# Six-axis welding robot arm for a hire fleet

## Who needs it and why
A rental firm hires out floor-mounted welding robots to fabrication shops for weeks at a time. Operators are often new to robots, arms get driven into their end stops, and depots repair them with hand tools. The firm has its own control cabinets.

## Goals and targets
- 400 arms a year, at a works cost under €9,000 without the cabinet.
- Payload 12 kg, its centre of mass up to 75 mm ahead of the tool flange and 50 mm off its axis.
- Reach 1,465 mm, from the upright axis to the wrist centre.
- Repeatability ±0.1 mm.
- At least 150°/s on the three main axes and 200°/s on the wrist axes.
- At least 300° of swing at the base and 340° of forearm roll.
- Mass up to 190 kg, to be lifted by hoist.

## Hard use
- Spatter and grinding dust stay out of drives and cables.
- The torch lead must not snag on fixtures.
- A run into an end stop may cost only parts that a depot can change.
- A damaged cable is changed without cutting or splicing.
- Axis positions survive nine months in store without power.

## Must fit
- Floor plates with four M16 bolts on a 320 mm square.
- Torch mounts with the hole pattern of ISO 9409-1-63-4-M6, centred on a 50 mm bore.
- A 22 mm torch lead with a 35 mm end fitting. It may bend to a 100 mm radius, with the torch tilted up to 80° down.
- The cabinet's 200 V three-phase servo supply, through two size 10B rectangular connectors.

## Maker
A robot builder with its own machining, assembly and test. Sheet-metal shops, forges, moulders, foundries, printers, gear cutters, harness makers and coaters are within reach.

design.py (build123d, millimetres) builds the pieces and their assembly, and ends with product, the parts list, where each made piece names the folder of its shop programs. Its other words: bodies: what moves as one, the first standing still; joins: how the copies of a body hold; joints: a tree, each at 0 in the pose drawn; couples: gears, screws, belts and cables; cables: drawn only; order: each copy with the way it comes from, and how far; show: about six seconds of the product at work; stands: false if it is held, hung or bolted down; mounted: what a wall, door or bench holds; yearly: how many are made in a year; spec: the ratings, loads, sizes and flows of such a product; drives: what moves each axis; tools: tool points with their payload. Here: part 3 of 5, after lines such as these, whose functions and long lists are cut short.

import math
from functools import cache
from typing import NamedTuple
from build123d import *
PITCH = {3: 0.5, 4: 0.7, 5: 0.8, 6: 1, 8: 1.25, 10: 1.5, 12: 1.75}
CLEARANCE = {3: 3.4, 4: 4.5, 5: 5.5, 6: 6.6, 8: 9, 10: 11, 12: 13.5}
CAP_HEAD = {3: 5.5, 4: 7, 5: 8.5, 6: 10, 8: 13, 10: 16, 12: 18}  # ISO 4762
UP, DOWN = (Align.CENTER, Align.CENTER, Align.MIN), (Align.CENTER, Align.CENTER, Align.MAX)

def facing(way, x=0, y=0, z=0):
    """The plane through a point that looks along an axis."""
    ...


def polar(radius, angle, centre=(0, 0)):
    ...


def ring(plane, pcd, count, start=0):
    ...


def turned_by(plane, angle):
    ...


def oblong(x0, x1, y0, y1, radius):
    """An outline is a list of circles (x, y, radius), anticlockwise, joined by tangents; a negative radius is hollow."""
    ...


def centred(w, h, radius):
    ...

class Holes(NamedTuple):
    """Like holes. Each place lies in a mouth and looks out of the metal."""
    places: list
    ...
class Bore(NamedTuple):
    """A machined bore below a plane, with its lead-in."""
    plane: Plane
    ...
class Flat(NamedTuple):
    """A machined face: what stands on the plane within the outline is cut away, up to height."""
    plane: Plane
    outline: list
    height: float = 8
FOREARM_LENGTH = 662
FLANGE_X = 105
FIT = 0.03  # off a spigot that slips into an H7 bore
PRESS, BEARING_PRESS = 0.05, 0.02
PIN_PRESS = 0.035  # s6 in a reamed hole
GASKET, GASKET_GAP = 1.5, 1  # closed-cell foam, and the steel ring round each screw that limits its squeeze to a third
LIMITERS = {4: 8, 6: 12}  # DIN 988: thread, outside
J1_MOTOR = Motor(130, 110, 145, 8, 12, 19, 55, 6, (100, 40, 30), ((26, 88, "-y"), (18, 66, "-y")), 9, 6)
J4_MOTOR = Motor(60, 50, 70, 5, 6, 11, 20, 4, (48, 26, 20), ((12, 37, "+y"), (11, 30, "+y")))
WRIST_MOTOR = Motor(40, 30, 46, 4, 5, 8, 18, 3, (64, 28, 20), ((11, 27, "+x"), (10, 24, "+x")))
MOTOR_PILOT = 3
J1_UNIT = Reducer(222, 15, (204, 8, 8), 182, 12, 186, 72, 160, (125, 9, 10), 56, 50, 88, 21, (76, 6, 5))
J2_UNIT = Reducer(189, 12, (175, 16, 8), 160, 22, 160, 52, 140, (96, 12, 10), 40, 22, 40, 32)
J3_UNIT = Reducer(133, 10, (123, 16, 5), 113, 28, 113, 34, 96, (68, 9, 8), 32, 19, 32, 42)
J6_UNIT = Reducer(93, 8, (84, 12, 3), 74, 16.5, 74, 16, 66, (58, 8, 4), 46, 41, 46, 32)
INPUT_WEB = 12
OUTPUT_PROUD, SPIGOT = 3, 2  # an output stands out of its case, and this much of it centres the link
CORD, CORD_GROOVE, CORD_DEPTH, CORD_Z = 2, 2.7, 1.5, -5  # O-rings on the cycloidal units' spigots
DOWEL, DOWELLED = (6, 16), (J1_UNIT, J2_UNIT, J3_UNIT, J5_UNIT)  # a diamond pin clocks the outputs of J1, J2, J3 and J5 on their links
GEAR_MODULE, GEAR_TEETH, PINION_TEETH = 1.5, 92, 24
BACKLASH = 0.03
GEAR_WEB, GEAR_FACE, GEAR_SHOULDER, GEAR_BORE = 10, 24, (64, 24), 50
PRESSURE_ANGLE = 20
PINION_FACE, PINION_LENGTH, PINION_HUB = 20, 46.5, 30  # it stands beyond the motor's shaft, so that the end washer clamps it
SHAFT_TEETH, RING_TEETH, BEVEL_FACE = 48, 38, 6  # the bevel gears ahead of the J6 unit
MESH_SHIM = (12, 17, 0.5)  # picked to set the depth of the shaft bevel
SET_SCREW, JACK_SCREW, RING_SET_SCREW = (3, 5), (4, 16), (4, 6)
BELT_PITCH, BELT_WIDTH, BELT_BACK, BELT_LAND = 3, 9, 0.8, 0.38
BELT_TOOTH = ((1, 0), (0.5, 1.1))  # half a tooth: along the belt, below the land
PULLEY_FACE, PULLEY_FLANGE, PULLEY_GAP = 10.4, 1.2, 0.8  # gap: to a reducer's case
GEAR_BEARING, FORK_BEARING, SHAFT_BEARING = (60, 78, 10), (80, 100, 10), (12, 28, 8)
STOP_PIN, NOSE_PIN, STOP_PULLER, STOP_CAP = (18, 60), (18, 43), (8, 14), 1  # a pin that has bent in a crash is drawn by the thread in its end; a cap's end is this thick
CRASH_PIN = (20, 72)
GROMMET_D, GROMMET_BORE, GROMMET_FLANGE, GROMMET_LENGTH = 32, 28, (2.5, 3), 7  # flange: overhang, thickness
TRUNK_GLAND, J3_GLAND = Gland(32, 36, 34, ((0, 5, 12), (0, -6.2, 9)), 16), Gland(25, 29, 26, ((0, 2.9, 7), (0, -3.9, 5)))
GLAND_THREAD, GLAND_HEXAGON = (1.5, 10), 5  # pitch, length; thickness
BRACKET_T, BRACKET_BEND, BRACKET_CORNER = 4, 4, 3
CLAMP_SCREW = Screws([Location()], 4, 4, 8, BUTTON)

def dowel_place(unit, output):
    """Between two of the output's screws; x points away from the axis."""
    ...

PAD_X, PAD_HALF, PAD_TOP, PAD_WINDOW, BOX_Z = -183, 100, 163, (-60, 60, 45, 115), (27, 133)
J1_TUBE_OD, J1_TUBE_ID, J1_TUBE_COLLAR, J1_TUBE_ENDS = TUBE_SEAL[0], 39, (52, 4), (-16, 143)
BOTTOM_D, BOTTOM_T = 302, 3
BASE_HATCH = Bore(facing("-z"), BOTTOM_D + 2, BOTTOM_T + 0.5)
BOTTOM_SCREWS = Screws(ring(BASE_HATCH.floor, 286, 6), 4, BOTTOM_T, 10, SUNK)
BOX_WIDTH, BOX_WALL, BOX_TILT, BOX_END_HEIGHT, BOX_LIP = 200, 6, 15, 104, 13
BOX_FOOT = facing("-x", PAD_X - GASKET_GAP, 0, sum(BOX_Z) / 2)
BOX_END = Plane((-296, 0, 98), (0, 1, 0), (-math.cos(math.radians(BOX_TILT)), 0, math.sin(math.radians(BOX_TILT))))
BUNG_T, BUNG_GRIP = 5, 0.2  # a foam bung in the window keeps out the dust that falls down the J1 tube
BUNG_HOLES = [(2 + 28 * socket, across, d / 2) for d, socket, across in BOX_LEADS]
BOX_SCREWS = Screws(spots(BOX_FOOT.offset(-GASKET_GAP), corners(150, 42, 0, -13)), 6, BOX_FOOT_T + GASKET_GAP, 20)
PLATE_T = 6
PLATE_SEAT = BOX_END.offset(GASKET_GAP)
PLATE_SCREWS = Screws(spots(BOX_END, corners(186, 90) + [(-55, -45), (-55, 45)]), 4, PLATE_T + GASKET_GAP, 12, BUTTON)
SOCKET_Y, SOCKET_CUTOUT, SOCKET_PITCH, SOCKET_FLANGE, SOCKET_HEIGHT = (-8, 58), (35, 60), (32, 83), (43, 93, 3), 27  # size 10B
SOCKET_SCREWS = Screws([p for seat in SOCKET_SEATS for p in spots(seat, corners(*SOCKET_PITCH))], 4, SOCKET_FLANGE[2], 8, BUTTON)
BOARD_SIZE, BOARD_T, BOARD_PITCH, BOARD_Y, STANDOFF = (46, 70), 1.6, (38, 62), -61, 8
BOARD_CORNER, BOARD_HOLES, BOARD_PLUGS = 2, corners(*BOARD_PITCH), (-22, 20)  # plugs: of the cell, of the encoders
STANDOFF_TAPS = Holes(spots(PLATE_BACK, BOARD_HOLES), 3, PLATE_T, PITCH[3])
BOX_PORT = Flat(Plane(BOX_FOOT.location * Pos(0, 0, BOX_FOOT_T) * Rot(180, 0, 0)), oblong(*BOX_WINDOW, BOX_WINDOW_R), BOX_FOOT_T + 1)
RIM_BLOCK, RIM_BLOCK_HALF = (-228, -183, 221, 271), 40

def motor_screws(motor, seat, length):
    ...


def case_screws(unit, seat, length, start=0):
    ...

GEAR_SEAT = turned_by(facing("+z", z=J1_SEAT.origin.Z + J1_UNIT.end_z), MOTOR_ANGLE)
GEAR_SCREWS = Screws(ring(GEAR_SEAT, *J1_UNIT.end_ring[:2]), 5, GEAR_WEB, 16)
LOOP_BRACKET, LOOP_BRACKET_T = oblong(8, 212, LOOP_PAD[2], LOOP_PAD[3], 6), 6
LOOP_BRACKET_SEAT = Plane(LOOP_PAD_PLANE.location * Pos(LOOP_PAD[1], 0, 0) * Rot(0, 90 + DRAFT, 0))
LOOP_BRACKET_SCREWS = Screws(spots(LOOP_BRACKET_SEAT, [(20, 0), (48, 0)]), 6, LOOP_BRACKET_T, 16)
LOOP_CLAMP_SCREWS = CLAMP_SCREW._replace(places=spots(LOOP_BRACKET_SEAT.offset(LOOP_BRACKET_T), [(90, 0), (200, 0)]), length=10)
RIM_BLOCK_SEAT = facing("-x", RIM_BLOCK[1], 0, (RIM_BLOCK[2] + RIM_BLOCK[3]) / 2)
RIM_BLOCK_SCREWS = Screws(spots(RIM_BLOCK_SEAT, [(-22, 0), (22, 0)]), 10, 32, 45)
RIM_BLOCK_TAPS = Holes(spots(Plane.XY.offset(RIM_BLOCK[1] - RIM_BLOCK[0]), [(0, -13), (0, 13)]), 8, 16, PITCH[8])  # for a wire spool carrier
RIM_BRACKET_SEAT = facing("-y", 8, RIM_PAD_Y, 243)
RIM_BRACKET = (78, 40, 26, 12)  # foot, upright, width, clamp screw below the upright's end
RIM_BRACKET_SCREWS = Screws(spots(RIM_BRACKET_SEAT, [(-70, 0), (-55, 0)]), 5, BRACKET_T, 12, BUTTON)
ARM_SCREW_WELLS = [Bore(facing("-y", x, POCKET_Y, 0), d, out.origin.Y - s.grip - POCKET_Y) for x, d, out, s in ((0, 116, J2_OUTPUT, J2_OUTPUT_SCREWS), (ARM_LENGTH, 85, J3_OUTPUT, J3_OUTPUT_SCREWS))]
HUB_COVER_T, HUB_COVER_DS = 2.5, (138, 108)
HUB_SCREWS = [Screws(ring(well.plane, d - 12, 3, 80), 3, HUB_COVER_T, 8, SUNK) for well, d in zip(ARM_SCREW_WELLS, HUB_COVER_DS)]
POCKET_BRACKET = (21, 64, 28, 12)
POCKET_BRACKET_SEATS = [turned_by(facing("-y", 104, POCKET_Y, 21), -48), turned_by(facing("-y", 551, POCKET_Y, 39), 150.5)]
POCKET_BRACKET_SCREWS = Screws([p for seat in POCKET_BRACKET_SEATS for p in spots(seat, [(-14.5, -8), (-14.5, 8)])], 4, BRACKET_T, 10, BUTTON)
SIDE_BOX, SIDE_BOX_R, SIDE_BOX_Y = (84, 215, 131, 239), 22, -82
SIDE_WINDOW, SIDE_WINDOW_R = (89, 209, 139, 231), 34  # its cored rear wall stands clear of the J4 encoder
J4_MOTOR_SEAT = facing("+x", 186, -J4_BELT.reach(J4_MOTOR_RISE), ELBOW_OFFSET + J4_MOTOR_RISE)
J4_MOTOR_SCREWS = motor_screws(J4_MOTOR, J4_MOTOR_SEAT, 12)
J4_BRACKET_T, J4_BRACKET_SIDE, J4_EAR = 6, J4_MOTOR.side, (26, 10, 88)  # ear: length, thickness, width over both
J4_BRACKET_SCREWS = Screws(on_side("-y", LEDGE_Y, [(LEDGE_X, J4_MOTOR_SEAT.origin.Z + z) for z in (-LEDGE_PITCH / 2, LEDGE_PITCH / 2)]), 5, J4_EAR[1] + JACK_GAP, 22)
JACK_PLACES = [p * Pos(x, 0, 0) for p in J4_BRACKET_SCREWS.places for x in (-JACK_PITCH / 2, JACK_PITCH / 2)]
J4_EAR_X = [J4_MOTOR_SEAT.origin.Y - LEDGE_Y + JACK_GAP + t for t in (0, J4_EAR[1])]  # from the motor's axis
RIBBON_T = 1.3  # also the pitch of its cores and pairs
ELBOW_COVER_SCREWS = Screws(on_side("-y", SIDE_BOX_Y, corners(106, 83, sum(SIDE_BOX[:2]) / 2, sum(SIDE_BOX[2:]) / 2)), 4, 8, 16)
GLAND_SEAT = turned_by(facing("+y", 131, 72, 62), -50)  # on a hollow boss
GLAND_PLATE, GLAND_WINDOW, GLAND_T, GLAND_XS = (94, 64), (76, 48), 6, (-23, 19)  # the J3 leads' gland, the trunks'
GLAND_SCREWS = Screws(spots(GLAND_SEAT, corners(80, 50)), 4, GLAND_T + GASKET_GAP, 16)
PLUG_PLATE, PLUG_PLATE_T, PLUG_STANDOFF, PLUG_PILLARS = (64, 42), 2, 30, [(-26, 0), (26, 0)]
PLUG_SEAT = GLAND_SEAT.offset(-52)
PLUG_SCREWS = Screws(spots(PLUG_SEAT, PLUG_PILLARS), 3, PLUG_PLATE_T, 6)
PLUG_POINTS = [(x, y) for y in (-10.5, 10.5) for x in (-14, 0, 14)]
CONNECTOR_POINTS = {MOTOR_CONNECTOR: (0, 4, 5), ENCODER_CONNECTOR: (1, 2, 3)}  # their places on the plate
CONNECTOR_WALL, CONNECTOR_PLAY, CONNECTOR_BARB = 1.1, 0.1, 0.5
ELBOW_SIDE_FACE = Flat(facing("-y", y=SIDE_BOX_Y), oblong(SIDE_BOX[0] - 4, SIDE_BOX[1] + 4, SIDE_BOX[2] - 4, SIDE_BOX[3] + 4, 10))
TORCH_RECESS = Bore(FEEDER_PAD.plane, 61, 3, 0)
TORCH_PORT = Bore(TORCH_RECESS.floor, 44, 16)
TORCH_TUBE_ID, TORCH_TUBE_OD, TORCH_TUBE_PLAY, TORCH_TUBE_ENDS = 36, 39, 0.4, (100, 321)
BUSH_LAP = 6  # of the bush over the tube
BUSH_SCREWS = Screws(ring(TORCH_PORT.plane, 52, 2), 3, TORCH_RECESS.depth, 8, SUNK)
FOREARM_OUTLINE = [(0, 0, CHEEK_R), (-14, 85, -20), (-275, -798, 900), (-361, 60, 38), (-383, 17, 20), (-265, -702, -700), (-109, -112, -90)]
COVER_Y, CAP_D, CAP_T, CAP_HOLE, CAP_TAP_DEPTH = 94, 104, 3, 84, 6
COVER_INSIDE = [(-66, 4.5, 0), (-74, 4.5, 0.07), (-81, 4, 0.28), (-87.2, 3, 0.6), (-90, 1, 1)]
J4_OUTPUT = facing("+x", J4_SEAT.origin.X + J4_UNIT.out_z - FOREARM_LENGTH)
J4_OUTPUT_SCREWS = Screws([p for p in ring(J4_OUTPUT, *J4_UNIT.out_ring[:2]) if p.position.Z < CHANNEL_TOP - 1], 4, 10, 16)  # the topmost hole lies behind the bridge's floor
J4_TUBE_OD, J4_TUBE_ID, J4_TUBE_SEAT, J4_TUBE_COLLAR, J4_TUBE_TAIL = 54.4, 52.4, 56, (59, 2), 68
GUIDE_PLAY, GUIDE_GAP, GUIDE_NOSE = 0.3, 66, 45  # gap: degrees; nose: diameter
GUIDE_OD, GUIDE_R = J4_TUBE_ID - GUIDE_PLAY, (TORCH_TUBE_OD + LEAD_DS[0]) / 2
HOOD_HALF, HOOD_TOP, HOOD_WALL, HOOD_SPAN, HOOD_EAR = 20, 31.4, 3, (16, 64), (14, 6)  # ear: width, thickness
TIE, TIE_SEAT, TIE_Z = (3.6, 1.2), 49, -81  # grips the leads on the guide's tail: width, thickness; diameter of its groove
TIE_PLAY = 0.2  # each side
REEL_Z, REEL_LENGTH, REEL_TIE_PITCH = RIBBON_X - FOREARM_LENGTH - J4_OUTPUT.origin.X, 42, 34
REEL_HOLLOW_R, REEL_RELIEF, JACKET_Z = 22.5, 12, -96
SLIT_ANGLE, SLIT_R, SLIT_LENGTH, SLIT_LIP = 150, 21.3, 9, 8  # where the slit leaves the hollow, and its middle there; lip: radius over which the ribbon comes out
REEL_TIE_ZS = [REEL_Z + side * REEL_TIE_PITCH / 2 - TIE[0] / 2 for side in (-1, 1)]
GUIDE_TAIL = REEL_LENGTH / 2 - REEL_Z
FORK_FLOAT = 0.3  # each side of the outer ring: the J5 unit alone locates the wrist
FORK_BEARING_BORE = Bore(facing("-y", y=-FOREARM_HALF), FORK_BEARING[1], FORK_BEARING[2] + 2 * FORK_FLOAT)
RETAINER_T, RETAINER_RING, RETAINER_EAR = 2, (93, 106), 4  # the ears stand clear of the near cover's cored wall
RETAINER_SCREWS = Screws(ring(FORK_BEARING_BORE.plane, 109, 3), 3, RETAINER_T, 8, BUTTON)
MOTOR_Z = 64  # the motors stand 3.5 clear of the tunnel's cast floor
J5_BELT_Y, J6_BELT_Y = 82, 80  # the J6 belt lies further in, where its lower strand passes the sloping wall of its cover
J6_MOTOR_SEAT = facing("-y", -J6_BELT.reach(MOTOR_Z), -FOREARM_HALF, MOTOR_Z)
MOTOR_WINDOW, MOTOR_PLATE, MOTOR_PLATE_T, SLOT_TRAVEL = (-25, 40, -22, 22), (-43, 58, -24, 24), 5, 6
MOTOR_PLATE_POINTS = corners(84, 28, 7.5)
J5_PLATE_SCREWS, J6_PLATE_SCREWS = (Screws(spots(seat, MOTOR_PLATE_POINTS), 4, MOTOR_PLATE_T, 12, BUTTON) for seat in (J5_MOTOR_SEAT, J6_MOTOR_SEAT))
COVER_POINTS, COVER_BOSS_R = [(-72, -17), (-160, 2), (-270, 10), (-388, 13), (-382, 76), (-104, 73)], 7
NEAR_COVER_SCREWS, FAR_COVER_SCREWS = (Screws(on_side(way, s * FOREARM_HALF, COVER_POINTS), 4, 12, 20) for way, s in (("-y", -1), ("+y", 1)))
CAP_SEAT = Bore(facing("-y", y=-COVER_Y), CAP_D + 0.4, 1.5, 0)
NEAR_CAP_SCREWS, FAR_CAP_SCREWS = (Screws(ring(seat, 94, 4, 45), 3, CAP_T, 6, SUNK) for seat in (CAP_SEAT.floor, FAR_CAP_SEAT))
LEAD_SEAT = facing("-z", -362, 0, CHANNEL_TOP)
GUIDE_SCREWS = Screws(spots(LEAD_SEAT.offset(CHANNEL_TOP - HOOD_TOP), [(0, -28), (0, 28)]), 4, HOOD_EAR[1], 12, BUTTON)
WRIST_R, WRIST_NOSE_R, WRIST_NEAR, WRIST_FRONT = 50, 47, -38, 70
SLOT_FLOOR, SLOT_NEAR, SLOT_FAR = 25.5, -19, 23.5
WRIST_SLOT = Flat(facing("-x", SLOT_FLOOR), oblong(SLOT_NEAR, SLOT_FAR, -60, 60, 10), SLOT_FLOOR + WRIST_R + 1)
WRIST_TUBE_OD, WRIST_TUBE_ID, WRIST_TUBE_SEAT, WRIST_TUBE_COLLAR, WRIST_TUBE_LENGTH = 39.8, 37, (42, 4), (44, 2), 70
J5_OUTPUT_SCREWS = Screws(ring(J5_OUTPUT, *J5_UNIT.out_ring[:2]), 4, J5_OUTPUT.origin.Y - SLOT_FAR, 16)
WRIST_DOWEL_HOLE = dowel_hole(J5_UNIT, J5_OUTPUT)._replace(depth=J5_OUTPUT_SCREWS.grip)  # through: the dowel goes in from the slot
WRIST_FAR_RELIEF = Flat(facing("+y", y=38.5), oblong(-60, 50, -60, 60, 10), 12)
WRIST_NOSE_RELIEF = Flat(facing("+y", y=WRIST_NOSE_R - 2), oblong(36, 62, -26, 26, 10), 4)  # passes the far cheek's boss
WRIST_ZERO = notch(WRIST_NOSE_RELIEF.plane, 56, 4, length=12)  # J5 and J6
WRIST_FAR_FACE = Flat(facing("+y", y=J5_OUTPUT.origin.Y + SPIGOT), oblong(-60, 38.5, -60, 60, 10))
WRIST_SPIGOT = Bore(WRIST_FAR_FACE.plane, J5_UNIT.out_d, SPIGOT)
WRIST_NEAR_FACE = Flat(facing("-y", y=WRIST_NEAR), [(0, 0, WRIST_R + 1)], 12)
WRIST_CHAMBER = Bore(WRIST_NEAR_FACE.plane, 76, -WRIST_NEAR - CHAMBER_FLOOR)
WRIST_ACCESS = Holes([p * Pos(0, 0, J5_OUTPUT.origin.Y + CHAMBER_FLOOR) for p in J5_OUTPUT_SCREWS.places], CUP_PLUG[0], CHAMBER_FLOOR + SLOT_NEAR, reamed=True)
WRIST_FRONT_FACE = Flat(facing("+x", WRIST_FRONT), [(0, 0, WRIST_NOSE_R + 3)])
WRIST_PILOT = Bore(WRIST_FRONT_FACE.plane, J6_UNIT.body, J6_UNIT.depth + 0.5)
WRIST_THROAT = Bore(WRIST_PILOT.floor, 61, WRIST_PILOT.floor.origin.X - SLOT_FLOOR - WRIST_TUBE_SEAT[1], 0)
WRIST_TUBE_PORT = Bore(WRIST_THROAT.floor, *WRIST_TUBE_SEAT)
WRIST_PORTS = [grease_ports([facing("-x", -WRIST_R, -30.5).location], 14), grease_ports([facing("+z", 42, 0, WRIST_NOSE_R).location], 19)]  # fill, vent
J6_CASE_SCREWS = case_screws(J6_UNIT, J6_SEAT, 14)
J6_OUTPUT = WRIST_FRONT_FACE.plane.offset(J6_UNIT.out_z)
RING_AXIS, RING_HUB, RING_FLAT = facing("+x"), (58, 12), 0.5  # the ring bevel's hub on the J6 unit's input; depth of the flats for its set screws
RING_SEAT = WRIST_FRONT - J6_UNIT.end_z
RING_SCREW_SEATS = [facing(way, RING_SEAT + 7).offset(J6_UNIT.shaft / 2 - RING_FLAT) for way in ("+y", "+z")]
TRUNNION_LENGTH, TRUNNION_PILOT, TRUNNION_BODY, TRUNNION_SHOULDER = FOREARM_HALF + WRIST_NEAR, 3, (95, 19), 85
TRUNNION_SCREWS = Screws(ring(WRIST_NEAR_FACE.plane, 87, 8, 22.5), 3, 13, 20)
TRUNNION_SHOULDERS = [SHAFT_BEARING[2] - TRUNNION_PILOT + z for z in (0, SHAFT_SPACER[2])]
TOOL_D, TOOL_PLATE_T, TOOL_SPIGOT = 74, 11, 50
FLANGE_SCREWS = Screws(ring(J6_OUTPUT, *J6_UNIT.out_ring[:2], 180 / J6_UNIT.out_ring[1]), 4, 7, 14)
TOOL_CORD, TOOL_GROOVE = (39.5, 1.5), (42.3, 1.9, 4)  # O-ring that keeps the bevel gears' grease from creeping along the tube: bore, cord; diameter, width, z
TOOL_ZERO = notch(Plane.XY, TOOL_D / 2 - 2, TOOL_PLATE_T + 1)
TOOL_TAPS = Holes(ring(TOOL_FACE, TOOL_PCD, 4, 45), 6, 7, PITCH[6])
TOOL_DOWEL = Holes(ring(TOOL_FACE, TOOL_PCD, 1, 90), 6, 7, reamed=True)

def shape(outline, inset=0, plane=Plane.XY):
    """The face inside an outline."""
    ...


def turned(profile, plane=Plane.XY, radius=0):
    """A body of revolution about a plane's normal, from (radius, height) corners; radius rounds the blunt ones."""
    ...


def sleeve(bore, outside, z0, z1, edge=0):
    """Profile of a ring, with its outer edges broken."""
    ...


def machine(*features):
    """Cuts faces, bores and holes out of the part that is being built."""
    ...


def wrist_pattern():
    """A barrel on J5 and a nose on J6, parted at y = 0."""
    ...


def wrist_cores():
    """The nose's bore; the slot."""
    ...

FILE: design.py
def make_wrist_body():
    with BuildPart() as wrist:
        add(wrist_pattern())
        for core in wrist_cores():
            add(core, mode=Mode.SUBTRACT)
        machine(WRIST_NOSE_RELIEF, WRIST_SLOT)
        machine(WRIST_FAR_RELIEF, WRIST_NEAR_FACE, WRIST_FRONT_FACE)
        machine(WRIST_FAR_FACE, WRIST_CHAMBER, WRIST_PILOT, WRIST_ZERO)
        machine(WRIST_SPIGOT, WRIST_THROAT)
        machine(J5_OUTPUT_SCREWS.holes(), WRIST_DOWEL_HOLE, WRIST_ACCESS, J6_CASE_SCREWS.taps(), TRUNNION_SCREWS.taps(), WRIST_TUBE_PORT, *WRIST_PORTS)
    return wrist.part


# ---------------------------------------------------------------- plates and gaskets


def face_of(outline, *holes):
    """A flat blank: an outline less other outlines."""
    with BuildSketch() as blank:
        add(shape(outline))
        for hole in holes:
            add(shape(hole), mode=Mode.SUBTRACT)
    return blank.sketch.face()


def bolt_holes(screws, plane=Plane.XY):
    return [[(x, y, CLEARANCE[screws.d] / 2)] for x, y in screws.points(plane)]


def limiter_holes(screws, plane):
    return [[(x, y, LIMITERS[screws.d] / 2)] for x, y in screws.points(plane)]


def plate(blank, thickness, *holes):
    with BuildPart() as piece:
        extrude(blank, thickness, dir=(0, 0, 1))
        if holes:
            machine(*holes)
    return piece.part


def seated(screws, plane):
    return screws.seen_from(plane).holes()


BOTTOM_HOLES = seated(BOTTOM_SCREWS, BASE_HATCH.floor)
HUB_HOLES = [seated(s, well.plane) for s, well in zip(HUB_SCREWS, ARM_SCREW_WELLS)]
CAP_HOLES = seated(NEAR_CAP_SCREWS, CAP_SEAT.floor)
CONNECTOR_TAPS = [SOCKET_SCREWS.seen_from(PLATE_SEAT).taps(PLATE_T), STANDOFF_TAPS._replace(places=[PLATE_SEAT.location.inverse() * p * Pos(0, 0, -PLATE_T) * Rot(180, 0, 0) for p in STANDOFF_TAPS.places])]
MOTOR_PLATE_TAPS = Holes(ring(Plane.XY.offset(MOTOR_PLATE_T), WRIST_MOTOR.pcd, 4, 45), WRIST_MOTOR.screw, MOTOR_PLATE_T, PITCH[WRIST_MOTOR.screw])


def disc(d):
    return face_of([(0, 0, d / 2)])


def make_bottom_plate():
    return plate(disc(BOTTOM_D), BOTTOM_T, BOTTOM_HOLES)


def make_shoulder_hub_cover():
    return plate(disc(HUB_COVER_DS[0]), HUB_COVER_T, HUB_HOLES[0])


def make_elbow_hub_cover():
    return plate(disc(HUB_COVER_DS[1]), HUB_COVER_T, HUB_HOLES[1])


def make_wrist_cap():
    return plate(disc(CAP_D), CAP_T, CAP_HOLES)


def connector_blank():
    return face_of(centred(BOX_WIDTH, BOX_END_HEIGHT, 4), *bolt_holes(PLATE_SCREWS, PLATE_SEAT), *[[(x + at, y, r) for x, y, r in centred(*SOCKET_CUTOUT, 2)] for at in SOCKET_Y])


def make_connector_plate():
    return plate(connector_blank(), PLATE_T, *CONNECTOR_TAPS)


GLAND_TAPS = [Holes([Pos(x, 0, GLAND_T)], gland.thread, GLAND_T, GLAND_THREAD[0]) for x, gland in zip(GLAND_XS, (J3_GLAND, TRUNK_GLAND))]


def gland_blank():
    return face_of(centred(*GLAND_PLATE, 8), *bolt_holes(GLAND_SCREWS, GLAND_SEAT))


def make_gland_plate():
    return plate(gland_blank(), GLAND_T, *GLAND_TAPS)


def make_plug_plate():
    sockets = [(size, *PLUG_POINTS[k]) for size, points in CONNECTOR_POINTS.items() for k in points]
    windows = [[(x + u, y + v, r) for u, v, r in centred(*(side + 2 * CONNECTOR_PLAY for side in size), 0.5)] for size, x, y in sockets]
    return plate(face_of(centred(*PLUG_PLATE, 6), *windows, *bolt_holes(PLUG_SCREWS, PLUG_SEAT)), PLUG_PLATE_T)


LOOP_BRACKET_TAPS = LOOP_CLAMP_SCREWS.seen_from(LOOP_BRACKET_SEAT).taps(LOOP_BRACKET_T)


def conduit_bracket_blank():
    return face_of(LOOP_BRACKET, *bolt_holes(LOOP_BRACKET_SCREWS, LOOP_BRACKET_SEAT))


def make_conduit_bracket():
    return plate(conduit_bracket_blank(), LOOP_BRACKET_T, LOOP_BRACKET_TAPS)


def motor_plate_blank():
    """The slots take up the belt."""
    r = CLEARANCE[J5_PLATE_SCREWS.d] / 2
    return face_of(oblong(*MOTOR_PLATE, 6), [(0, 0, WRIST_MOTOR.pilot / 2 + 0.1)], *[[(x - SLOT_TRAVEL / 2, y, r), (x + SLOT_TRAVEL / 2, y, r)] for x, y in MOTOR_PLATE_POINTS])


def make_motor_plate():
    return plate(motor_plate_blank(), MOTOR_PLATE_T, MOTOR_PLATE_TAPS)


def retainer_blank():
    points = RETAINER_SCREWS.points(FORK_BEARING_BORE.plane)
    with BuildSketch() as blank:
        Circle(RETAINER_RING[1] / 2)
        with Locations(*points):
            Circle(RETAINER_EAR)
        fillet(blank.vertices().filter_by(lambda v: abs(math.hypot(v.X, v.Y) - RETAINER_RING[1] / 2) < 0.01), 3)
        with Locations(*points):
            Circle(CLEARANCE[RETAINER_SCREWS.d] / 2, mode=Mode.SUBTRACT)
        Circle(RETAINER_RING[0] / 2, mode=Mode.SUBTRACT)
    return blank.sketch.face()


def make_bearing_retainer():
    return plate(retainer_blank(), RETAINER_T)


def foot_gasket_blank():
    return face_of(centred(BOX_WIDTH - 4, BOX_Z[1] - BOX_Z[0], 5), BOX_PORT.outline, *limiter_holes(BOX_SCREWS, BOX_FOOT))


def plate_gasket_blank():
    return face_of(centred(BOX_WIDTH, BOX_END_HEIGHT, 4), centred(BOX_WIDTH - 2 * BOX_LIP, BOX_END_HEIGHT - 2 * BOX_LIP, 5), *limiter_holes(PLATE_SCREWS, BOX_END))


def gland_gasket_blank():
    return face_of(centred(*GLAND_PLATE, 8), centred(*GLAND_WINDOW, 12), *limiter_holes(GLAND_SCREWS, GLAND_SEAT))


def elbow_gasket_blank():
    return face_of(oblong(*SIDE_BOX, SIDE_BOX_R), oblong(*SIDE_WINDOW, SIDE_WINDOW_R), *limiter_holes(ELBOW_COVER_SCREWS, ELBOW_SIDE_FACE.plane))


def side_gasket_blank():
    with BuildSketch() as opening:
        add(shape(FOREARM_OUTLINE, COVER_INSIDE[0][1]))
        with Locations(*COVER_POINTS):
            Circle(COVER_BOSS_R + 3, mode=Mode.SUBTRACT)
    with BuildSketch() as blank:
        add(face_of(FOREARM_OUTLINE, *limiter_holes(NEAR_COVER_SCREWS, facing("-y"))))
        add(opening.sketch, mode=Mode.SUBTRACT)
    return blank.sketch.face()


def make_foot_gasket():
    return plate(foot_gasket_blank(), GASKET)


def make_harness_bung():
    """It is slit with a knife to each cable's hole"""
    return plate(face_of([(x, y, r + BUNG_GRIP) for x, y, r in BOX_PORT.outline], *([hole] for hole in BUNG_HOLES)), BUNG_T)


def make_plate_gasket():
    return plate(plate_gasket_blank(), GASKET)


def make_gland_gasket():
    return plate(gland_gasket_blank(), GASKET)


def make_elbow_gasket():
    return plate(elbow_gasket_blank(), GASKET)


def make_side_gasket():
    return plate(side_gasket_blank(), GASKET)


def make_battery_board():
    return plate(face_of(centred(*BOARD_SIZE, BOARD_CORNER), *[[(x, y, 1.6)] for x, y in BOARD_HOLES]), BOARD_T)


# ---------------------------------------------------------------- brackets and blocks


def clamp_seat(size):
    """On the inner face of a bracket's upright."""
    return Plane((-BRACKET_T, 0, size[1] - size[3]), (0, 0, 1), (-1, 0, 0))


def angle_bracket(size, screws):
    """The foot lies along -x, the upright carries a conduit clamp."""
    foot, upright, width, _ = size
    t = BRACKET_T
    with BuildPart() as bracket:
        with BuildSketch(Plane.XZ) as side:
            Polygon((-foot, 0), (0, 0), (0, upright), (-t, upright), (-t, t), (-foot, t), align=None)
            for at, radius in (((0, 0), BRACKET_BEND + t), ((-t, t), BRACKET_BEND)):
                fillet(side.vertices().sort_by_distance(at)[0], radius)
        extrude(amount=width / 2, both=True)
        fillet(bracket.edges().filter_by(Axis.X).group_by(Axis.Z)[-1] + bracket.edges().filter_by(Axis.Z).group_by(Axis.X)[0], BRACKET_CORNER)
        machine(screws.holes(), clamp_tap(size))
    return bracket.part


def clamp_tap(size):
    return Holes([clamp_seat(size).location], CLAMP_SCREW.d, BRACKET_T, PITCH[CLAMP_SCREW.d])


RIM_FOOT_SCREWS = RIM_BRACKET_SCREWS.seen_from(RIM_BRACKET_SEAT)
POCKET_FOOT_SCREWS = POCKET_BRACKET_SCREWS._replace(places=POCKET_BRACKET_SCREWS.places[:2]).seen_from(POCKET_BRACKET_SEATS[0])


def make_rim_bracket():
    return angle_bracket(RIM_BRACKET, RIM_FOOT_SCREWS)


def make_pocket_bracket():
    return angle_bracket(POCKET_BRACKET, POCKET_FOOT_SCREWS)


RIM_BLOCK_LENGTH, RIM_BLOCK_OUTLINE = RIM_BLOCK[1] - RIM_BLOCK[0], centred(2 * RIM_BLOCK_HALF, RIM_BLOCK[3] - RIM_BLOCK[2], 2)
RIM_BLOCK_HOLES = RIM_BLOCK_SCREWS.seen_from(RIM_BLOCK_SEAT).holes(RIM_BLOCK_LENGTH - RIM_BLOCK_SCREWS.grip)

def make_rim_block():
    return plate(shape(RIM_BLOCK_OUTLINE), RIM_BLOCK_LENGTH, RIM_BLOCK_HOLES, RIM_BLOCK_TAPS)


J4_BRACKET_PILOT = Bore(facing("-z"), J4_MOTOR.pilot, J4_BRACKET_T)
J4_BRACKET_TAPS = J4_MOTOR_SCREWS.seen_from(J4_MOTOR_SEAT).taps(J4_BRACKET_T)
J4_BRACKET_HOLES = J4_BRACKET_SCREWS.seen_from(J4_MOTOR_SEAT).holes()._replace(depth=J4_EAR[1])
J4_JACK_TAPS = Holes([J4_MOTOR_SEAT.location.inverse() * p * Pos(0, 0, J4_BRACKET_SCREWS.grip) for p in JACK_PLACES], JACK_SCREW[0], J4_EAR[1], PITCH[JACK_SCREW[0]])
J4_EARS = [oblong(-J4_EAR_X[1], -J4_EAR_X[0], *sorted((s * (J4_MOTOR.side / 2 + 1), s * J4_EAR[2] / 2)), 0) for s in (-1, 1)]
J4_BRACKET_HALF = [(J4_BRACKET_SIDE / 2 - 3, J4_BRACKET_SIDE / 2 - 3, 3), (4.5 - J4_EAR_X[0], J4_BRACKET_SIDE / 2 + 4.5, -4.5), *((-x, J4_EAR[2] / 2, 0) for x in J4_EAR_X), (-4.5 - J4_EAR_X[1], J4_BRACKET_SIDE / 2 + 4.5, -4.5), (3 - J4_BRACKET_SIDE / 2, J4_BRACKET_SIDE / 2 - 3, 3)]
J4_BRACKET_OUTLINE = J4_BRACKET_HALF + [(x, -y, r) for x, y, r in J4_BRACKET_HALF[::-1]]


def make_motor_bracket():
    """A plate on the J4 motor's flange, with two ears beside the motor."""
    with BuildPart() as bracket:
        extrude(shape(J4_BRACKET_OUTLINE), J4_BRACKET_T, dir=(0, 0, 1))
        for ear in J4_EARS:
            extrude(shape(ear), J4_EAR[0], dir=(0, 0, -1))
        machine(J4_BRACKET_PILOT, J4_BRACKET_TAPS, J4_BRACKET_HOLES, J4_JACK_TAPS)
    return bracket.part


def reel_section():
    """A disc with the hollow under the tongue and the slit, which leaves the hollow on x and runs along y."""
    seat = SLIT_R - RIBBON_T / 2
    with BuildSketch() as hollow:
        Circle(REEL_HOLLOW_R)
        Polygon((0, 0), polar(GUIDE_OD, -GUIDE_GAP), (GUIDE_OD, 0), align=None, mode=Mode.INTERSECT)
    with BuildSketch() as section:
        Circle(GUIDE_OD / 2)
        add(hollow.sketch, mode=Mode.SUBTRACT)
        with Locations((seat, 0)):
            Rectangle(RIBBON_T, SLIT_LENGTH, align=Align.MIN, mode=Mode.SUBTRACT)
        with Locations((seat, SLIT_LENGTH)):  # the tongue ends blunt
            Rectangle(GUIDE_OD, GUIDE_OD, align=Align.MIN, mode=Mode.SUBTRACT)
        fillet(section.vertices().sort_by(Axis.Y)[-1], SLIT_LIP)
    return section.sketch


def make_lead_guide():
    """From the J4 output's face. It lies in the forearm tube, and its hood is screwed up against the grommet by two ears."""
    od, bore, port = GUIDE_OD, TORCH_TUBE_OD + GUIDE_PLAY, LEAD_SEAT.origin.X - J4_OUTPUT.origin.X
    collar, (rear, front) = J4_OUTPUT_SCREWS.grip + J4_TUBE_COLLAR[1] + GUIDE_PLAY, HOOD_SPAN
    shoulder, reel = TORCH_TUBE_ENDS[1] - FOREARM_LENGTH - J4_OUTPUT.origin.X, REEL_LENGTH - GUIDE_TAIL
    with BuildPart() as guide:
        with BuildSketch(Plane.XY.offset(-GUIDE_TAIL)):
            add(reel_section(), rotation=SLIT_ANGLE)
        extrude(amount=REEL_LENGTH)
        for z in REEL_TIE_ZS:
            add(turned(sleeve(TIE_SEAT, J4_TUBE_ID, z - TIE_PLAY, z + TIE[0] + TIE_PLAY)), mode=Mode.SUBTRACT)
        add(turned(contour((od - 2, -GUIDE_TAIL), (od + 2, -GUIDE_TAIL), (od + 2, 2 - GUIDE_TAIL))), mode=Mode.SUBTRACT)  # lead-in
        add(turned(contour((0, reel), (od, reel), (od, TIE_Z), (TIE_SEAT, TIE_Z), (TIE_SEAT, TIE_Z + TIE[0] + 2 * TIE_PLAY), (od, TIE_Z + TIE[0] + 2), (od, collar),
                           (J4_TUBE_COLLAR[0], collar), (J4_TUBE_COLLAR[0], rear), (GUIDE_NOSE, rear), (GUIDE_NOSE, front), (0, front))))
        with BuildSketch(Plane.XY.offset(rear)):
            add(shape([(0, 0, GUIDE_NOSE / 2), *((x, HOOD_TOP - 2, 2) for x in (HOOD_HALF - 2, 2 - HOOD_HALF))]))
        extrude(amount=front - rear)
        with BuildSketch(facing("-y", 0, HOOD_TOP, port)):
            SlotOverall(2 * GUIDE_SCREWS.places[0].position.Y + HOOD_EAR[0], HOOD_EAR[0])
        extrude(amount=HOOD_EAR[1])
        add(turned(contour((0, -GUIDE_TAIL), (bore + 2, -GUIDE_TAIL), (bore, 1 - GUIDE_TAIL), (bore, shoulder), (TORCH_TUBE_ID, shoulder), (TORCH_TUBE_ID + 1, shoulder + 1.5), (TORCH_TUBE_OD + 2, front), (0, front))), mode=Mode.SUBTRACT)
        with Locations(turned_by(Plane.XY.offset(reel), SLIT_ANGLE - 90)):  # frees the tongue
            Box(J4_TUBE_ID, od, REEL_RELIEF, align=(Align.CENTER, Align.MIN, Align.MIN), mode=Mode.SUBTRACT)
        with BuildSketch(Plane.XY.offset(reel)):  # the gap
            Circle(J4_TUBE_ID / 2)
            Polygon((0, 0), *(polar(od, 90 + side * GUIDE_GAP / 2) for side in (-1, 1)), align=None, mode=Mode.INTERSECT)
        extrude(amount=port - reel - GROMMET_BORE / 2 + HOOD_WALL, mode=Mode.SUBTRACT)
        with BuildSketch(facing("+y", z=port)):  # room for the leads' bend, and their way out
            Circle(GROMMET_BORE / 2)
        extrude(amount=HOOD_TOP, mode=Mode.SUBTRACT)
        with Locations((0, 0, port)):
            Box(GROMMET_BORE - 1, HOOD_TOP - HOOD_WALL, port - rear - HOOD_WALL, align=(Align.CENTER, Align.MIN, Align.MAX), mode=Mode.SUBTRACT)
        machine(seated(GUIDE_SCREWS, J4_OUTPUT))
    return guide.part


# ---------------------------------------------------------------- turned pieces


def contour(*corners):
    """A lathe profile from (diameter, z) corners; a third figure breaks that corner at 45 degrees."""
    points, out = [Vector(c[0] / 2, c[1]) for c in corners], []
    for k, (p, corner) in enumerate(zip(points, corners)):
        ends = [p + (q - p).normalized() * corner[2] for q in (points[k - 1], points[(k + 1) % len(points)])] if len(corner) > 2 else [p]
        out += [(round(q.X, 4), round(q.Y, 4)) for q in ends]
    return out


def revolved(profile, *holes):
    with BuildPart() as piece:
        add(turned(profile))
        if holes:
            machine(*holes)
    return piece.part


J1_TUBE_PROFILE = contour((J1_TUBE_ID, J1_TUBE_ENDS[0], 1), (J1_TUBE_OD + PRESS, J1_TUBE_ENDS[0], 1), (J1_TUBE_OD + PRESS, -J1_TUBE_COLLAR[1]), (J1_TUBE_COLLAR[0], -J1_TUBE_COLLAR[1], 0.5), (J1_TUBE_COLLAR[0], 0, 0.5),
                          (J1_TUBE_OD, 0), (J1_TUBE_OD, J1_TUBE_ENDS[1], 1.5), (J1_TUBE_ID, J1_TUBE_ENDS[1], 1))
J4_TUBE_END = J4_OUTPUT_SCREWS.grip + J4_TUBE_COLLAR[1]
J4_TUBE_PROFILE = contour((J4_TUBE_ID, -J4_TUBE_TAIL, 0.3), (J4_TUBE_OD, -J4_TUBE_TAIL, 0.3), (J4_TUBE_OD, 0), (J4_TUBE_SEAT + PRESS, 2), (J4_TUBE_SEAT + PRESS, J4_OUTPUT_SCREWS.grip),
                          (J4_TUBE_COLLAR[0], J4_OUTPUT_SCREWS.grip), (J4_TUBE_COLLAR[0], J4_TUBE_END, 0.3), (J4_TUBE_ID, J4_TUBE_END, 1))
WRIST_TUBE_END = WRIST_TUBE_LENGTH - WRIST_TUBE_SEAT[1]
WRIST_TUBE_PROFILE = contour((WRIST_TUBE_SEAT[0] - 2, -WRIST_TUBE_SEAT[1]), (WRIST_TUBE_SEAT[0] + PRESS, -WRIST_TUBE_SEAT[1], 0.3), (WRIST_TUBE_SEAT[0] + PRESS, 0), (WRIST_TUBE_COLLAR[0], 0), (*WRIST_TUBE_COLLAR, 0.3),
                             (WRIST_TUBE_OD, WRIST_TUBE_COLLAR[1]), (WRIST_TUBE_OD, WRIST_TUBE_END, 0.8), (WRIST_TUBE_ID, WRIST_TUBE_END, 0.3), (WRIST_TUBE_ID, 4), (WRIST_TUBE_ID + 1, -2))
TORCH_TUBE_LENGTH = TORCH_TUBE_ENDS[1] - TORCH_TUBE_ENDS[0]
TORCH_TUBE_PROFILE = contour((TORCH_TUBE_ID, 0, 0.8), (TORCH_TUBE_OD, 0), (TORCH_TUBE_OD, TORCH_TUBE_LENGTH), (TORCH_TUBE_ID, TORCH_TUBE_LENGTH, 0.8))
BUSH_STEP = TORCH_PORT.plane.origin.X - TORCH_TUBE_ENDS[0] + TORCH_TUBE_PLAY
BUSH_PROFILE = contour((TORCH_TUBE_OD + TORCH_TUBE_PLAY, BUSH_STEP - BUSH_LAP, 0.8), (TORCH_PORT.d - 0.1, BUSH_STEP - BUSH_LAP, 0.5), (TORCH_PORT.d - 0.1, 0), (TORCH_RECESS.d - 0.5, 0), (TORCH_RECESS.d - 0.5, TORCH_RECESS.depth, 0.3),
                       (TORCH_TUBE_ID, TORCH_RECESS.depth, 1), (TORCH_TUBE_ID, BUSH_STEP), (TORCH_TUBE_OD + TORCH_TUBE_PLAY, BUSH_STEP))
BUSH_HOLES = seated(BUSH_SCREWS, TORCH_PORT.plane)


def make_turret_tube():
    return revolved(J1_TUBE_PROFILE)


def make_forearm_tube():
    return revolved(J4_TUBE_PROFILE)


def make_wrist_tube():
    return revolved(WRIST_TUBE_PROFILE)


def make_torch_tube():
    return revolved(TORCH_TUBE_PROFILE)


def make_torch_bush():
    return revolved(BUSH_PROFILE, BUSH_HOLES)


def pin_profile(size):
    """From its outer end."""
    d, length = size
    return contour((0, -length), (d + PIN_PRESS, -length, 1), (d + PIN_PRESS, 0, 0.5), (0, 0))


PULLER_TAP = Holes([Location()], *STOP_PULLER, PITCH[STOP_PULLER[0]])


def make_stop_pin():
    return revolved(pin_profile(STOP_PIN), PULLER_TAP)


def make_nose_pin():
    return revolved(pin_profile(NOSE_PIN), PULLER_TAP)


def make_crash_pin():
    return revolved(pin_profile(CRASH_PIN), PULLER_TAP)


TRUNNION_STEP = TRUNNION_LENGTH - FORK_BEARING[2] - FORK_FLOAT
TRUNNION_SEAT, TRUNNION_THROAT = SHAFT_BEARING[1] - BEARING_PRESS, SHAFT_BEARING[1] - 4
TRUNNION_PROFILE = contour((TRUNNION_SEAT, -TRUNNION_PILOT, 0.5), (WRIST_CHAMBER.d - FIT, -TRUNNION_PILOT, 0.5), (WRIST_CHAMBER.d - FIT, 0), (TRUNNION_BODY[0], 0, 0.5), (*TRUNNION_BODY, 0.5), (TRUNNION_SHOULDER, TRUNNION_BODY[1]),
                           (TRUNNION_SHOULDER, TRUNNION_STEP, 0.3), (FORK_BEARING[0] + BEARING_PRESS, TRUNNION_STEP), (FORK_BEARING[0] + BEARING_PRESS, TRUNNION_LENGTH, 0.5), (TRUNNION_SEAT, TRUNNION_LENGTH, 0.5),
                           (TRUNNION_SEAT, TRUNNION_SHOULDERS[1]), (TRUNNION_THROAT, TRUNNION_SHOULDERS[1]), (TRUNNION_THROAT, TRUNNION_SHOULDERS[0]), (TRUNNION_SEAT, TRUNNION_SHOULDERS[0]))
TRUNNION_HOLES = TRUNNION_SCREWS.seen_from(WRIST_NEAR_FACE.plane).holes(TRUNNION_STEP - TRUNNION_SCREWS.grip)
TRUNNION_GROOVE = (38, 70, 24)  # lightens it: inside, outside, depth


def make_trunnion():
    """Carries the fork bearing outside, and the shaft bevel's two bearings inside."""
    inside, outside, depth = TRUNNION_GROOVE
    with BuildPart() as trunnion:
        add(turned(TRUNNION_PROFILE))
        add(turned(sleeve(inside, outside, TRUNNION_LENGTH - depth, TRUNNION_LENGTH)), mode=Mode.SUBTRACT)
        machine(TRUNNION_HOLES)
    return trunnion.part


TOOL_LENGTH, TOOL_BORE, TOOL_STEP = FLANGE_X - J6_OUTPUT.origin.X, WRIST_TUBE_OD + 0.6, SLOT_FLOOR + WRIST_TUBE_LENGTH + 0.5 - J6_OUTPUT.origin.X
TOOL_PROFILE = contour((TOOL_BORE, 0, 0.5), (J6_UNIT.out_d, 0), (J6_UNIT.out_d, -SPIGOT, 0.3), (TOOL_D, -SPIGOT, 0.5), (TOOL_D, TOOL_PLATE_T, 1), (TOOL_SPIGOT, TOOL_PLATE_T), (TOOL_SPIGOT, TOOL_LENGTH, 1),
                       (WRIST_TUBE_ID, TOOL_LENGTH, 1), (WRIST_TUBE_ID, TOOL_STEP, 0.5), (TOOL_BORE, TOOL_STEP))
TOOL_HOLES = FLANGE_SCREWS.seen_from(J6_OUTPUT).holes(TOOL_PLATE_T - FLANGE_SCREWS.grip)


def make_tool_flange():
    with BuildPart() as flange:
        add(turned(TOOL_PROFILE))
        with Locations((0, 0, TOOL_GROOVE[2])):
            Cylinder(TOOL_GROOVE[0] / 2, TOOL_GROOVE[1], align=UP, mode=Mode.SUBTRACT)
        machine(TOOL_HOLES, TOOL_TAPS, TOOL_DOWEL, TOOL_ZERO)
    return flange.part


# ---------------------------------------------------------------- gears


def flank(teeth):
    """One side of an involute tooth that points along x, from root to tip, as (radius, degrees)."""
    pitch, alpha = GEAR_MODULE * teeth / 2, math.radians(PRESSURE_ANGLE)
    base, root, tip = pitch * math.cos(alpha), pitch - 1.25 * GEAR_MODULE, pitch + GEAR_MODULE
    involute = lambda a: math.tan(a) - a
    half = lambda r: (math.pi * GEAR_MODULE / 2 - BACKLASH) / (2 * pitch) + involute(alpha) - involute(math.acos(min(base / r, 1)))
    return [(r, math.degrees(half(r))) for r in (root + (tip - root) * k / 4 for k in range(5))]


def toothed(teeth):
    side, edges = flank(teeth), []
    for k in range(teeth):
        at = 360 * k / teeth
        rising, falling = [polar(r, at - a) for r, a in side], [polar(r, at + a) for r, a in side[::-1]]
        edges += [Edge.make_spline([Vector(p) for p in rising]), Edge.make_three_point_arc(rising[-1], polar(side[-1][0], at), falling[0]), Edge.make_spline([Vector(p) for p in falling]),
                  Edge.make_three_point_arc(falling[-1], polar(side[0][0], at + 180 / teeth), polar(side[0][0], at + 360 / teeth - side[0][1]))]
    return Face(Wire(edges))


def keyway(motor, reach=100):
    width, floor = motor.keyway
    Box(floor, width, 2 * reach, align=(Align.MIN, Align.CENTER, Align.CENTER), mode=Mode.SUBTRACT)


PINION_TIP, GEAR_TIP = (GEAR_MODULE * (n + 2) for n in (PINION_TEETH, GEAR_TEETH))
PINION_PROFILE = contour((J1_MOTOR.shaft, 0, 0.5), (PINION_TIP, 0), (PINION_TIP, PINION_FACE), (PINION_HUB, PINION_FACE), (PINION_HUB, PINION_LENGTH, 1), (J1_MOTOR.shaft, PINION_LENGTH, 0.5))
GEAR_TOP, GEAR_JOURNAL = GEAR_SHOULDER[1] + GEAR_BEARING[2], GEAR_BEARING[0] + BEARING_PRESS
GEAR_PROFILE = contour((GEAR_BORE, 0, 0.5), (J1_UNIT.end_d, 0), (J1_UNIT.end_d, -SPIGOT, 0.5), (GEAR_TIP, -SPIGOT), (GEAR_TIP, GEAR_FACE - SPIGOT), (GEAR_SHOULDER[0], GEAR_FACE - SPIGOT), (GEAR_SHOULDER[0], GEAR_SHOULDER[1]),
                       (GEAR_JOURNAL, GEAR_SHOULDER[1]), (GEAR_JOURNAL, GEAR_TOP, 0.5), (GEAR_BORE, GEAR_TOP, 0.5))
GEAR_HOLES = GEAR_SCREWS.seen_from(GEAR_SEAT).holes(GEAR_FACE - SPIGOT - GEAR_WEB)


def spur_gear(profile, teeth, z0, z1):
    with BuildPart() as gaps:
        with BuildSketch(Plane.XY.offset(z0)):
            Circle(GEAR_MODULE * (teeth / 2 + 2))
            add(toothed(teeth), mode=Mode.SUBTRACT)
        extrude(amount=z1 - z0)
    with BuildPart() as gear:
        add(turned([(r + 1 if r > GEAR_MODULE * teeth / 2 else r, z) for r, z in profile]))
        add(gaps.part, mode=Mode.SUBTRACT)
    return gear.part


def make_pinion():
    with BuildPart() as pinion:
        add(spur_gear(PINION_PROFILE, PINION_TEETH, 0, PINION_FACE))
        keyway(J1_MOTOR)
    return pinion.part


def make_centre_gear():
    with BuildPart() as gear:
        add(spur_gear(GEAR_PROFILE, GEAR_TEETH, -SPIGOT, GEAR_FACE - SPIGOT))
        machine(GEAR_HOLES)
    return gear.part


# ---------------------------------------------------------------- bought: motors and reducers


def motor_section(motor):
    """A square with its corners cut back behind the flange's screws."""
    across = motor.pcd - CAP_HEAD[motor.screw] - 1
    with BuildSketch() as section:
        Rectangle(motor.side, motor.side)
        Rectangle(across, across, rotation=45, mode=Mode.INTERSECT)
    return section.sketch


def add_plug(motor, k):
    d, _, way = motor.plugs[k]
    centre = motor.plug_centre(k)
    with Locations((0.3 * motor.side, 0, centre.Z)):
        Box(centre.X - 0.3 * motor.side - (d / 2 if way == "+x" else 0), 1.1 * d, 1.1 * d, align=(Align.MIN, Align.CENTER, Align.CENTER))
    add(turned(sleeve(0, d, -0.7 * d, (motor.plug_end(k) - centre).length, d / 10), facing(way, *centre)))


def rotor_profile(motor, gap=0):
    """Shaft, magnets, brake disc and code disc; gap widens it to the room in the housing."""
    stator, brake, encoder = motor.lengths
    journal, out = motor.shaft / 2 + 2 + gap / 10, []
    for share, top, height in ((0.28, motor.flange + 6, stator - motor.flange - 14), (0.33, stator + brake - 12, 4), (0.22, stator + brake + 4, 2)):
        r = share * motor.side + gap
        out += [(journal, gap - top), (r, gap - top), (r, -gap - top - height), (journal, -gap - top - height)]
    return [(0, motor.shoulder), (journal, motor.shoulder), *out[:-1], (0, out[-1][1])]


@cache
def make_stator(motor):
    with BuildPart() as stator:
        with BuildSketch():
            RectangleRounded(motor.side, motor.side, (motor.side - (motor.pcd + CAP_HEAD[motor.screw] + 2.5) / math.sqrt(2)) / (2 - math.sqrt(2)))
        extrude(amount=-motor.flange)
        extrude(motor_section(motor), motor.lengths[0], dir=(0, 0, -1))
        add(turned(sleeve(0, motor.pilot - FIT, 0, MOTOR_PILOT)))
        add_plug(motor, 0)
        add(turned(rotor_profile(motor, 0.5)), mode=Mode.SUBTRACT)
        machine(motor_screws(motor, Plane.XY, 0).holes())
    return stator.part


@cache
def make_brake(motor):
    with BuildPart() as brake:
        extrude(Pos(0, 0, -motor.lengths[0]) * motor_section(motor), motor.lengths[1], dir=(0, 0, -1))
        chamfer(brake.edges().group_by(Axis.Z)[0] + brake.edges().group_by(Axis.Z)[-1], motor.side / 80)
        add(turned(rotor_profile(motor, 0.5)), mode=Mode.SUBTRACT)
    return brake.part


@cache
def make_encoder(motor):
    with BuildPart() as encoder:
        with Locations((0, 0, -sum(motor.lengths))):
            Cylinder(0.35 * motor.side + 1, motor.lengths[2], align=UP)
        fillet(encoder.edges().sort_by(Axis.Z)[0], motor.side / 20)
        add_plug(motor, 1)
        add(turned(rotor_profile(motor, 0.5)), mode=Mode.SUBTRACT)
    return encoder.part


def rotor_tap(motor):
    return Holes([Pos(0, 0, motor.shaft_length)], motor.end_tap, 18, PITCH[motor.end_tap])


def add_key(motor, z):
    width, floor = motor.keyway
    with BuildSketch(facing("+x", motor.shaft / 2 - 2, 0, z)) as key:
        SlotOverall(0.55 * motor.shaft_length, width - FIT, rotation=90)
    add(Solid.extrude(key.sketch.face(), (floor - 0.3 - motor.shaft / 2 + 2, 0, 0)))


@cache
def make_rotor(motor):
    with BuildPart() as rotor:
        add(turned(rotor_profile(motor)))
        add(turned(contour((0, motor.shoulder), (motor.shaft - FIT, motor.shoulder), (motor.shaft - FIT, motor.shaft_length, 0.5), (0, motor.shaft_length))))
        add_key(motor, 0.65 * motor.shaft_length)
        if motor.end_tap:
            machine(rotor_tap(motor))
    return rotor.part


def output_profile(unit, gap=0):
    """The output with the rim of its bearing, from its face; gap widens it to the room in the case."""
    r, bore, rim = (unit.out_d - FIT) / 2 + gap, unit.shaft / 2 + 0.05, unit.flange - unit.out_z - 2
    back, inner = -unit.out_z - unit.depth + 4 - gap, min(r, unit.body / 2 - 5 + gap)
    wall = [(inner, back), (inner, 2 - unit.out_z - gap), (r + 2, 2 - unit.out_z - gap), (r + 2, rim + gap), (r, rim + gap)]
    if gap:
        return [(0, back), *wall, (r, 0), (0, 0)]
    return [(bore, back), *wall, (r, -0.5), (r - 0.5, 0), (bore, 0)]


def cycloidal(unit):
    return unit in (J1_UNIT, J2_UNIT, J3_UNIT)


@cache
def make_reducer_case(unit):
    spigot, top = unit.body - FIT, unit.out_z - OUTPUT_PROUD
    with BuildPart() as case:
        add(turned(contour((unit.shaft + 0.1, -unit.depth), (spigot, -unit.depth, 0.8), (spigot, 0), (unit.od - FIT, 0, 0.3), (unit.od - FIT, unit.flange, 0.3), (unit.nose - FIT, unit.flange), (unit.nose - FIT, top, 0.5), (unit.shaft + 0.1, top))))
        add(Pos(0, 0, unit.out_z) * turned(output_profile(unit, 0.05)), mode=Mode.SUBTRACT)
        if cycloidal(unit):
            add(turned(sleeve(unit.body - 2 * CORD_DEPTH, unit.body + 1, CORD_Z - CORD_GROOVE / 2, CORD_Z + CORD_GROOVE / 2)), mode=Mode.SUBTRACT)
        machine(case_screws(unit, Plane.XY, 0).holes())
    return case.part


def output_taps(unit):
    pcd, count, d = unit.out_ring
    return Holes(ring(Plane.XY, pcd, count), d, 2.2 * d + 1, PITCH[d])


def input_taps(unit):
    pcd, count, d = unit.end_ring
    return Holes(ring(Plane.XY, pcd, count), d, d + 3, PITCH[d])


@cache
def make_reducer_output(unit):
    dowel = [Holes([dowel_place(unit, Plane.XY)], DOWEL[0], DOWEL[1] / 2 + 1)] if unit in DOWELLED else []
    return revolved(output_profile(unit), output_taps(unit), *dowel)


def make_hollow_input(unit):
    """From the face of its flange."""
    far, flange = 1 - unit.end_z - unit.out_z, unit.depth + 0.5 - unit.end_z
    return revolved(contour((unit.bore, far), (unit.shaft, far), (unit.shaft, flange), (unit.end_d - FIT, flange), (unit.end_d - FIT, 0, 0.3), (unit.bore, 0, 0.5)), input_taps(unit))


def make_input_sleeve(unit):
    """From the wrist centre; the ring bevel's set screws bear on two flats."""
    end = RING_SEAT + unit.end_z + unit.out_z - 1
    with BuildPart() as shaft:
        add(turned(contour((unit.bore, RING_SEAT), (unit.end_d - FIT, RING_SEAT, 0.5), (unit.end_d - FIT, end), (unit.bore, end))))
        machine(*(Flat(Plane(RING_AXIS.location.inverse() * seat.location), centred(12, 12, 0)) for seat in RING_SCREW_SEATS))
    return shaft.part


def make_input_gear(unit, motor, seat, motor_seat):
    """From its outer end; it is keyed on the motor's shaft."""
    depth = motor.shaft_length + unit.end_z - (seat.origin - motor_seat.origin).length
    hole, far = CLEARANCE[motor.end_tap], -depth - INPUT_WEB
    with BuildPart() as gear:
        add(turned(contour((hole, -depth), (hole, far), (unit.shaft, far, 1), (unit.shaft, 0, 0.5), (unit.bore, 0, 0.5), (unit.bore, -depth))))
        keyway(motor, depth)
    return gear.part


# ---------------------------------------------------------------- bought: belts, pulleys, bevel gears


def belt_slope(belt):
    return 90 - math.degrees(math.asin((belt.radii[0] - belt.radii[1]) / belt.centres))


def belt_teeth(belt):
    """Each tooth as the wheel that it lies on (or None), a point on the pitch line, and the angle of the outward normal."""
    (r1, r2), c, slope = belt.radii, belt.centres, belt_slope(belt)
    span, wrap = c * math.sin(math.radians(slope)), 2 * math.radians(slope) * r2
    pitch = (2 * span + wrap + 2 * math.radians(180 - slope) * r1) / belt.teeth
    for s in ((k + 0.5) * pitch for k in range(belt.teeth)):
        if s < span:
            yield None, polar(s, slope - 90, polar(r1, slope)), slope
        elif s < span + wrap:
            yield 1, polar(r2, a := slope - math.degrees((s - span) / r2), (c, 0)), a
        elif s < 2 * span + wrap:
            yield None, polar(s - span - wrap, -slope - 90, polar(r2, -slope, (c, 0))), -slope
        else:
            yield 0, polar(r1, a := -slope - math.degrees((s - 2 * span - wrap) / r1)), a


def belt_tooth(point, normal, grow=0):
    (root, _), (tip, depth) = BELT_TOOTH
    corner = lambda along, down: polar(along, normal + 90, polar(-BELT_LAND - down, normal, point))
    return Face(Wire.make_polygon([corner(-root - grow, -0.3), corner(root + grow, -0.3), corner(tip + grow, depth + grow), corner(-tip - grow, depth + grow)]))


def make_belt(belt):
    loop = [(0, 0, belt.radii[0]), (belt.centres, 0, belt.radii[1])]
    with BuildPart() as band:
        with BuildSketch():
            add(shape(loop, -BELT_BACK))
            add(shape(loop, BELT_LAND), mode=Mode.SUBTRACT)
            add([belt_tooth(point, normal) for _, point, normal in belt_teeth(belt)])
        extrude(amount=BELT_WIDTH / 2, both=True)
    return band.part


def grooved(belt, wheel):
    """The toothed face of the driven (0) or the motor's pulley (1)."""
    radius, count = belt.radii[wheel], (belt.driven, belt.driver)[wheel]
    first = next(normal for on, _, normal in belt_teeth(belt) if on == wheel)
    with BuildSketch() as face:
        Circle(radius - BELT_LAND)
        add([belt_tooth(polar(radius, a), a, 0.1) for a in (first + 360 * k / count for k in range(count))], mode=Mode.SUBTRACT)
    return Solid.extrude(Pos(0, 0, -PULLEY_FACE / 2) * face.sketch.face(), (0, 0, PULLEY_FACE))


def pulley_tap(belt, wheel, shaft):
    radius = belt.radii[wheel]
    return Holes([facing("+y", y=radius).location], SET_SCREW[0], radius - shaft / 2 + 0.5, PITCH[SET_SCREW[0]])


def make_shaft_pulley(belt, motor, wheel=1):
    """A flanged pulley with a keyway and a set screw."""
    with BuildPart() as pulley:
        add(grooved(belt, wheel))
        for z in (-PULLEY_FACE / 2 - PULLEY_FLANGE, PULLEY_FACE / 2):
            add(turned(sleeve(0, 2 * belt.radii[wheel] + 3, z, z + PULLEY_FLANGE)))
        Cylinder(motor.shaft / 2, 2 * PULLEY_FACE, mode=Mode.SUBTRACT)
        machine(pulley_tap(belt, wheel, motor.shaft))
        keyway(motor)
    return pulley.part


def make_ring_pulley(belt, plane, unit, screws):
    """A driven pulley that is bolted on the flange of a hollow input shaft."""
    screws = screws.seen_from(plane)
    seat = screws.places[0].position.Z
    with BuildPart() as pulley:
        add(grooved(belt, 0))
        add(turned(sleeve(0, unit.end_d + 3, seat - SPIGOT, 0)))
        with Locations((0, 0, seat)):
            Cylinder(unit.end_d / 2, PULLEY_FACE, align=DOWN, mode=Mode.SUBTRACT)
        Cylinder(unit.bore / 2, 2 * PULLEY_FACE, mode=Mode.SUBTRACT)
        split(bisect_by=Plane.XY.offset(seat + unit.depth - unit.end_z + PULLEY_GAP))
        machine(screws.holes())
    return pulley.part


def bevel_teeth(teeth, mate, phase=0):
    """The teeth of a bevel gear about z, with its apex on the origin, and the toe and the heel of their root cone as (radius, z)."""
    pitch, height = (GEAR_MODULE * n / 2 for n in (teeth, mate))
    cone = math.hypot(pitch, height)
    cos, sin = height / cone, pitch / cone
    side = [(r * math.cos(math.radians(a)) - pitch / cos, r * math.sin(math.radians(a))) for r, a in flank(teeth / cos)]
    side.insert(0, (side[0][0] - 1, side[0][1]))
    heel = [Vector(pitch + h * cos, s * w, height - h * sin) for s in (1, -1) for h, w in side[::s]]
    toe = [p * (1 - BEVEL_FACE / cone) for p in heel]
    tooth = Solid.make_loft([Wire.make_polygon(heel), Wire.make_polygon(toe)], ruled=True)
    return [Rot(0, 0, phase + 360 * k / teeth) * tooth for k in range(teeth)], (toe[1].X - 0.2, toe[1].Z), (heel[1].X + 0.2, heel[1].Z + 0.5)


SHAFT_SHOULDER, SHAFT_END = -WRIST_NEAR - TRUNNION_PILOT - MESH_SHIM[2], [J6_BELT_Y + side * (PULLEY_FACE / 2 + PULLEY_FLANGE) for side in (-1, 1)]

def make_shaft_bevel():
    """In one with its shaft, which is threaded for the nut and keyed for the pulley."""
    teeth, toe, heel = bevel_teeth(SHAFT_TEETH, RING_TEETH, -math.degrees(math.atan2(MOTOR_Z, J6_MOTOR_SEAT.origin.X)))
    journal, end, back = SHAFT_BEARING[0], WRIST_MOTOR.shaft - FIT, SHAFT_SHOULDER - 1.5
    with BuildPart() as gear:
        add(turned([(0, toe[1]), toe, heel, *contour((2 * heel[0], back), (MESH_SHIM[1], back), (MESH_SHIM[1], SHAFT_SHOULDER), (journal, SHAFT_SHOULDER), (journal, SHAFT_END[0], 0.5), (end, SHAFT_END[0]), (end, SHAFT_END[1], 0.5), (0, SHAFT_END[1]))]))
        add(teeth)
        add_key(WRIST_MOTOR, J6_BELT_Y)
    return gear.part
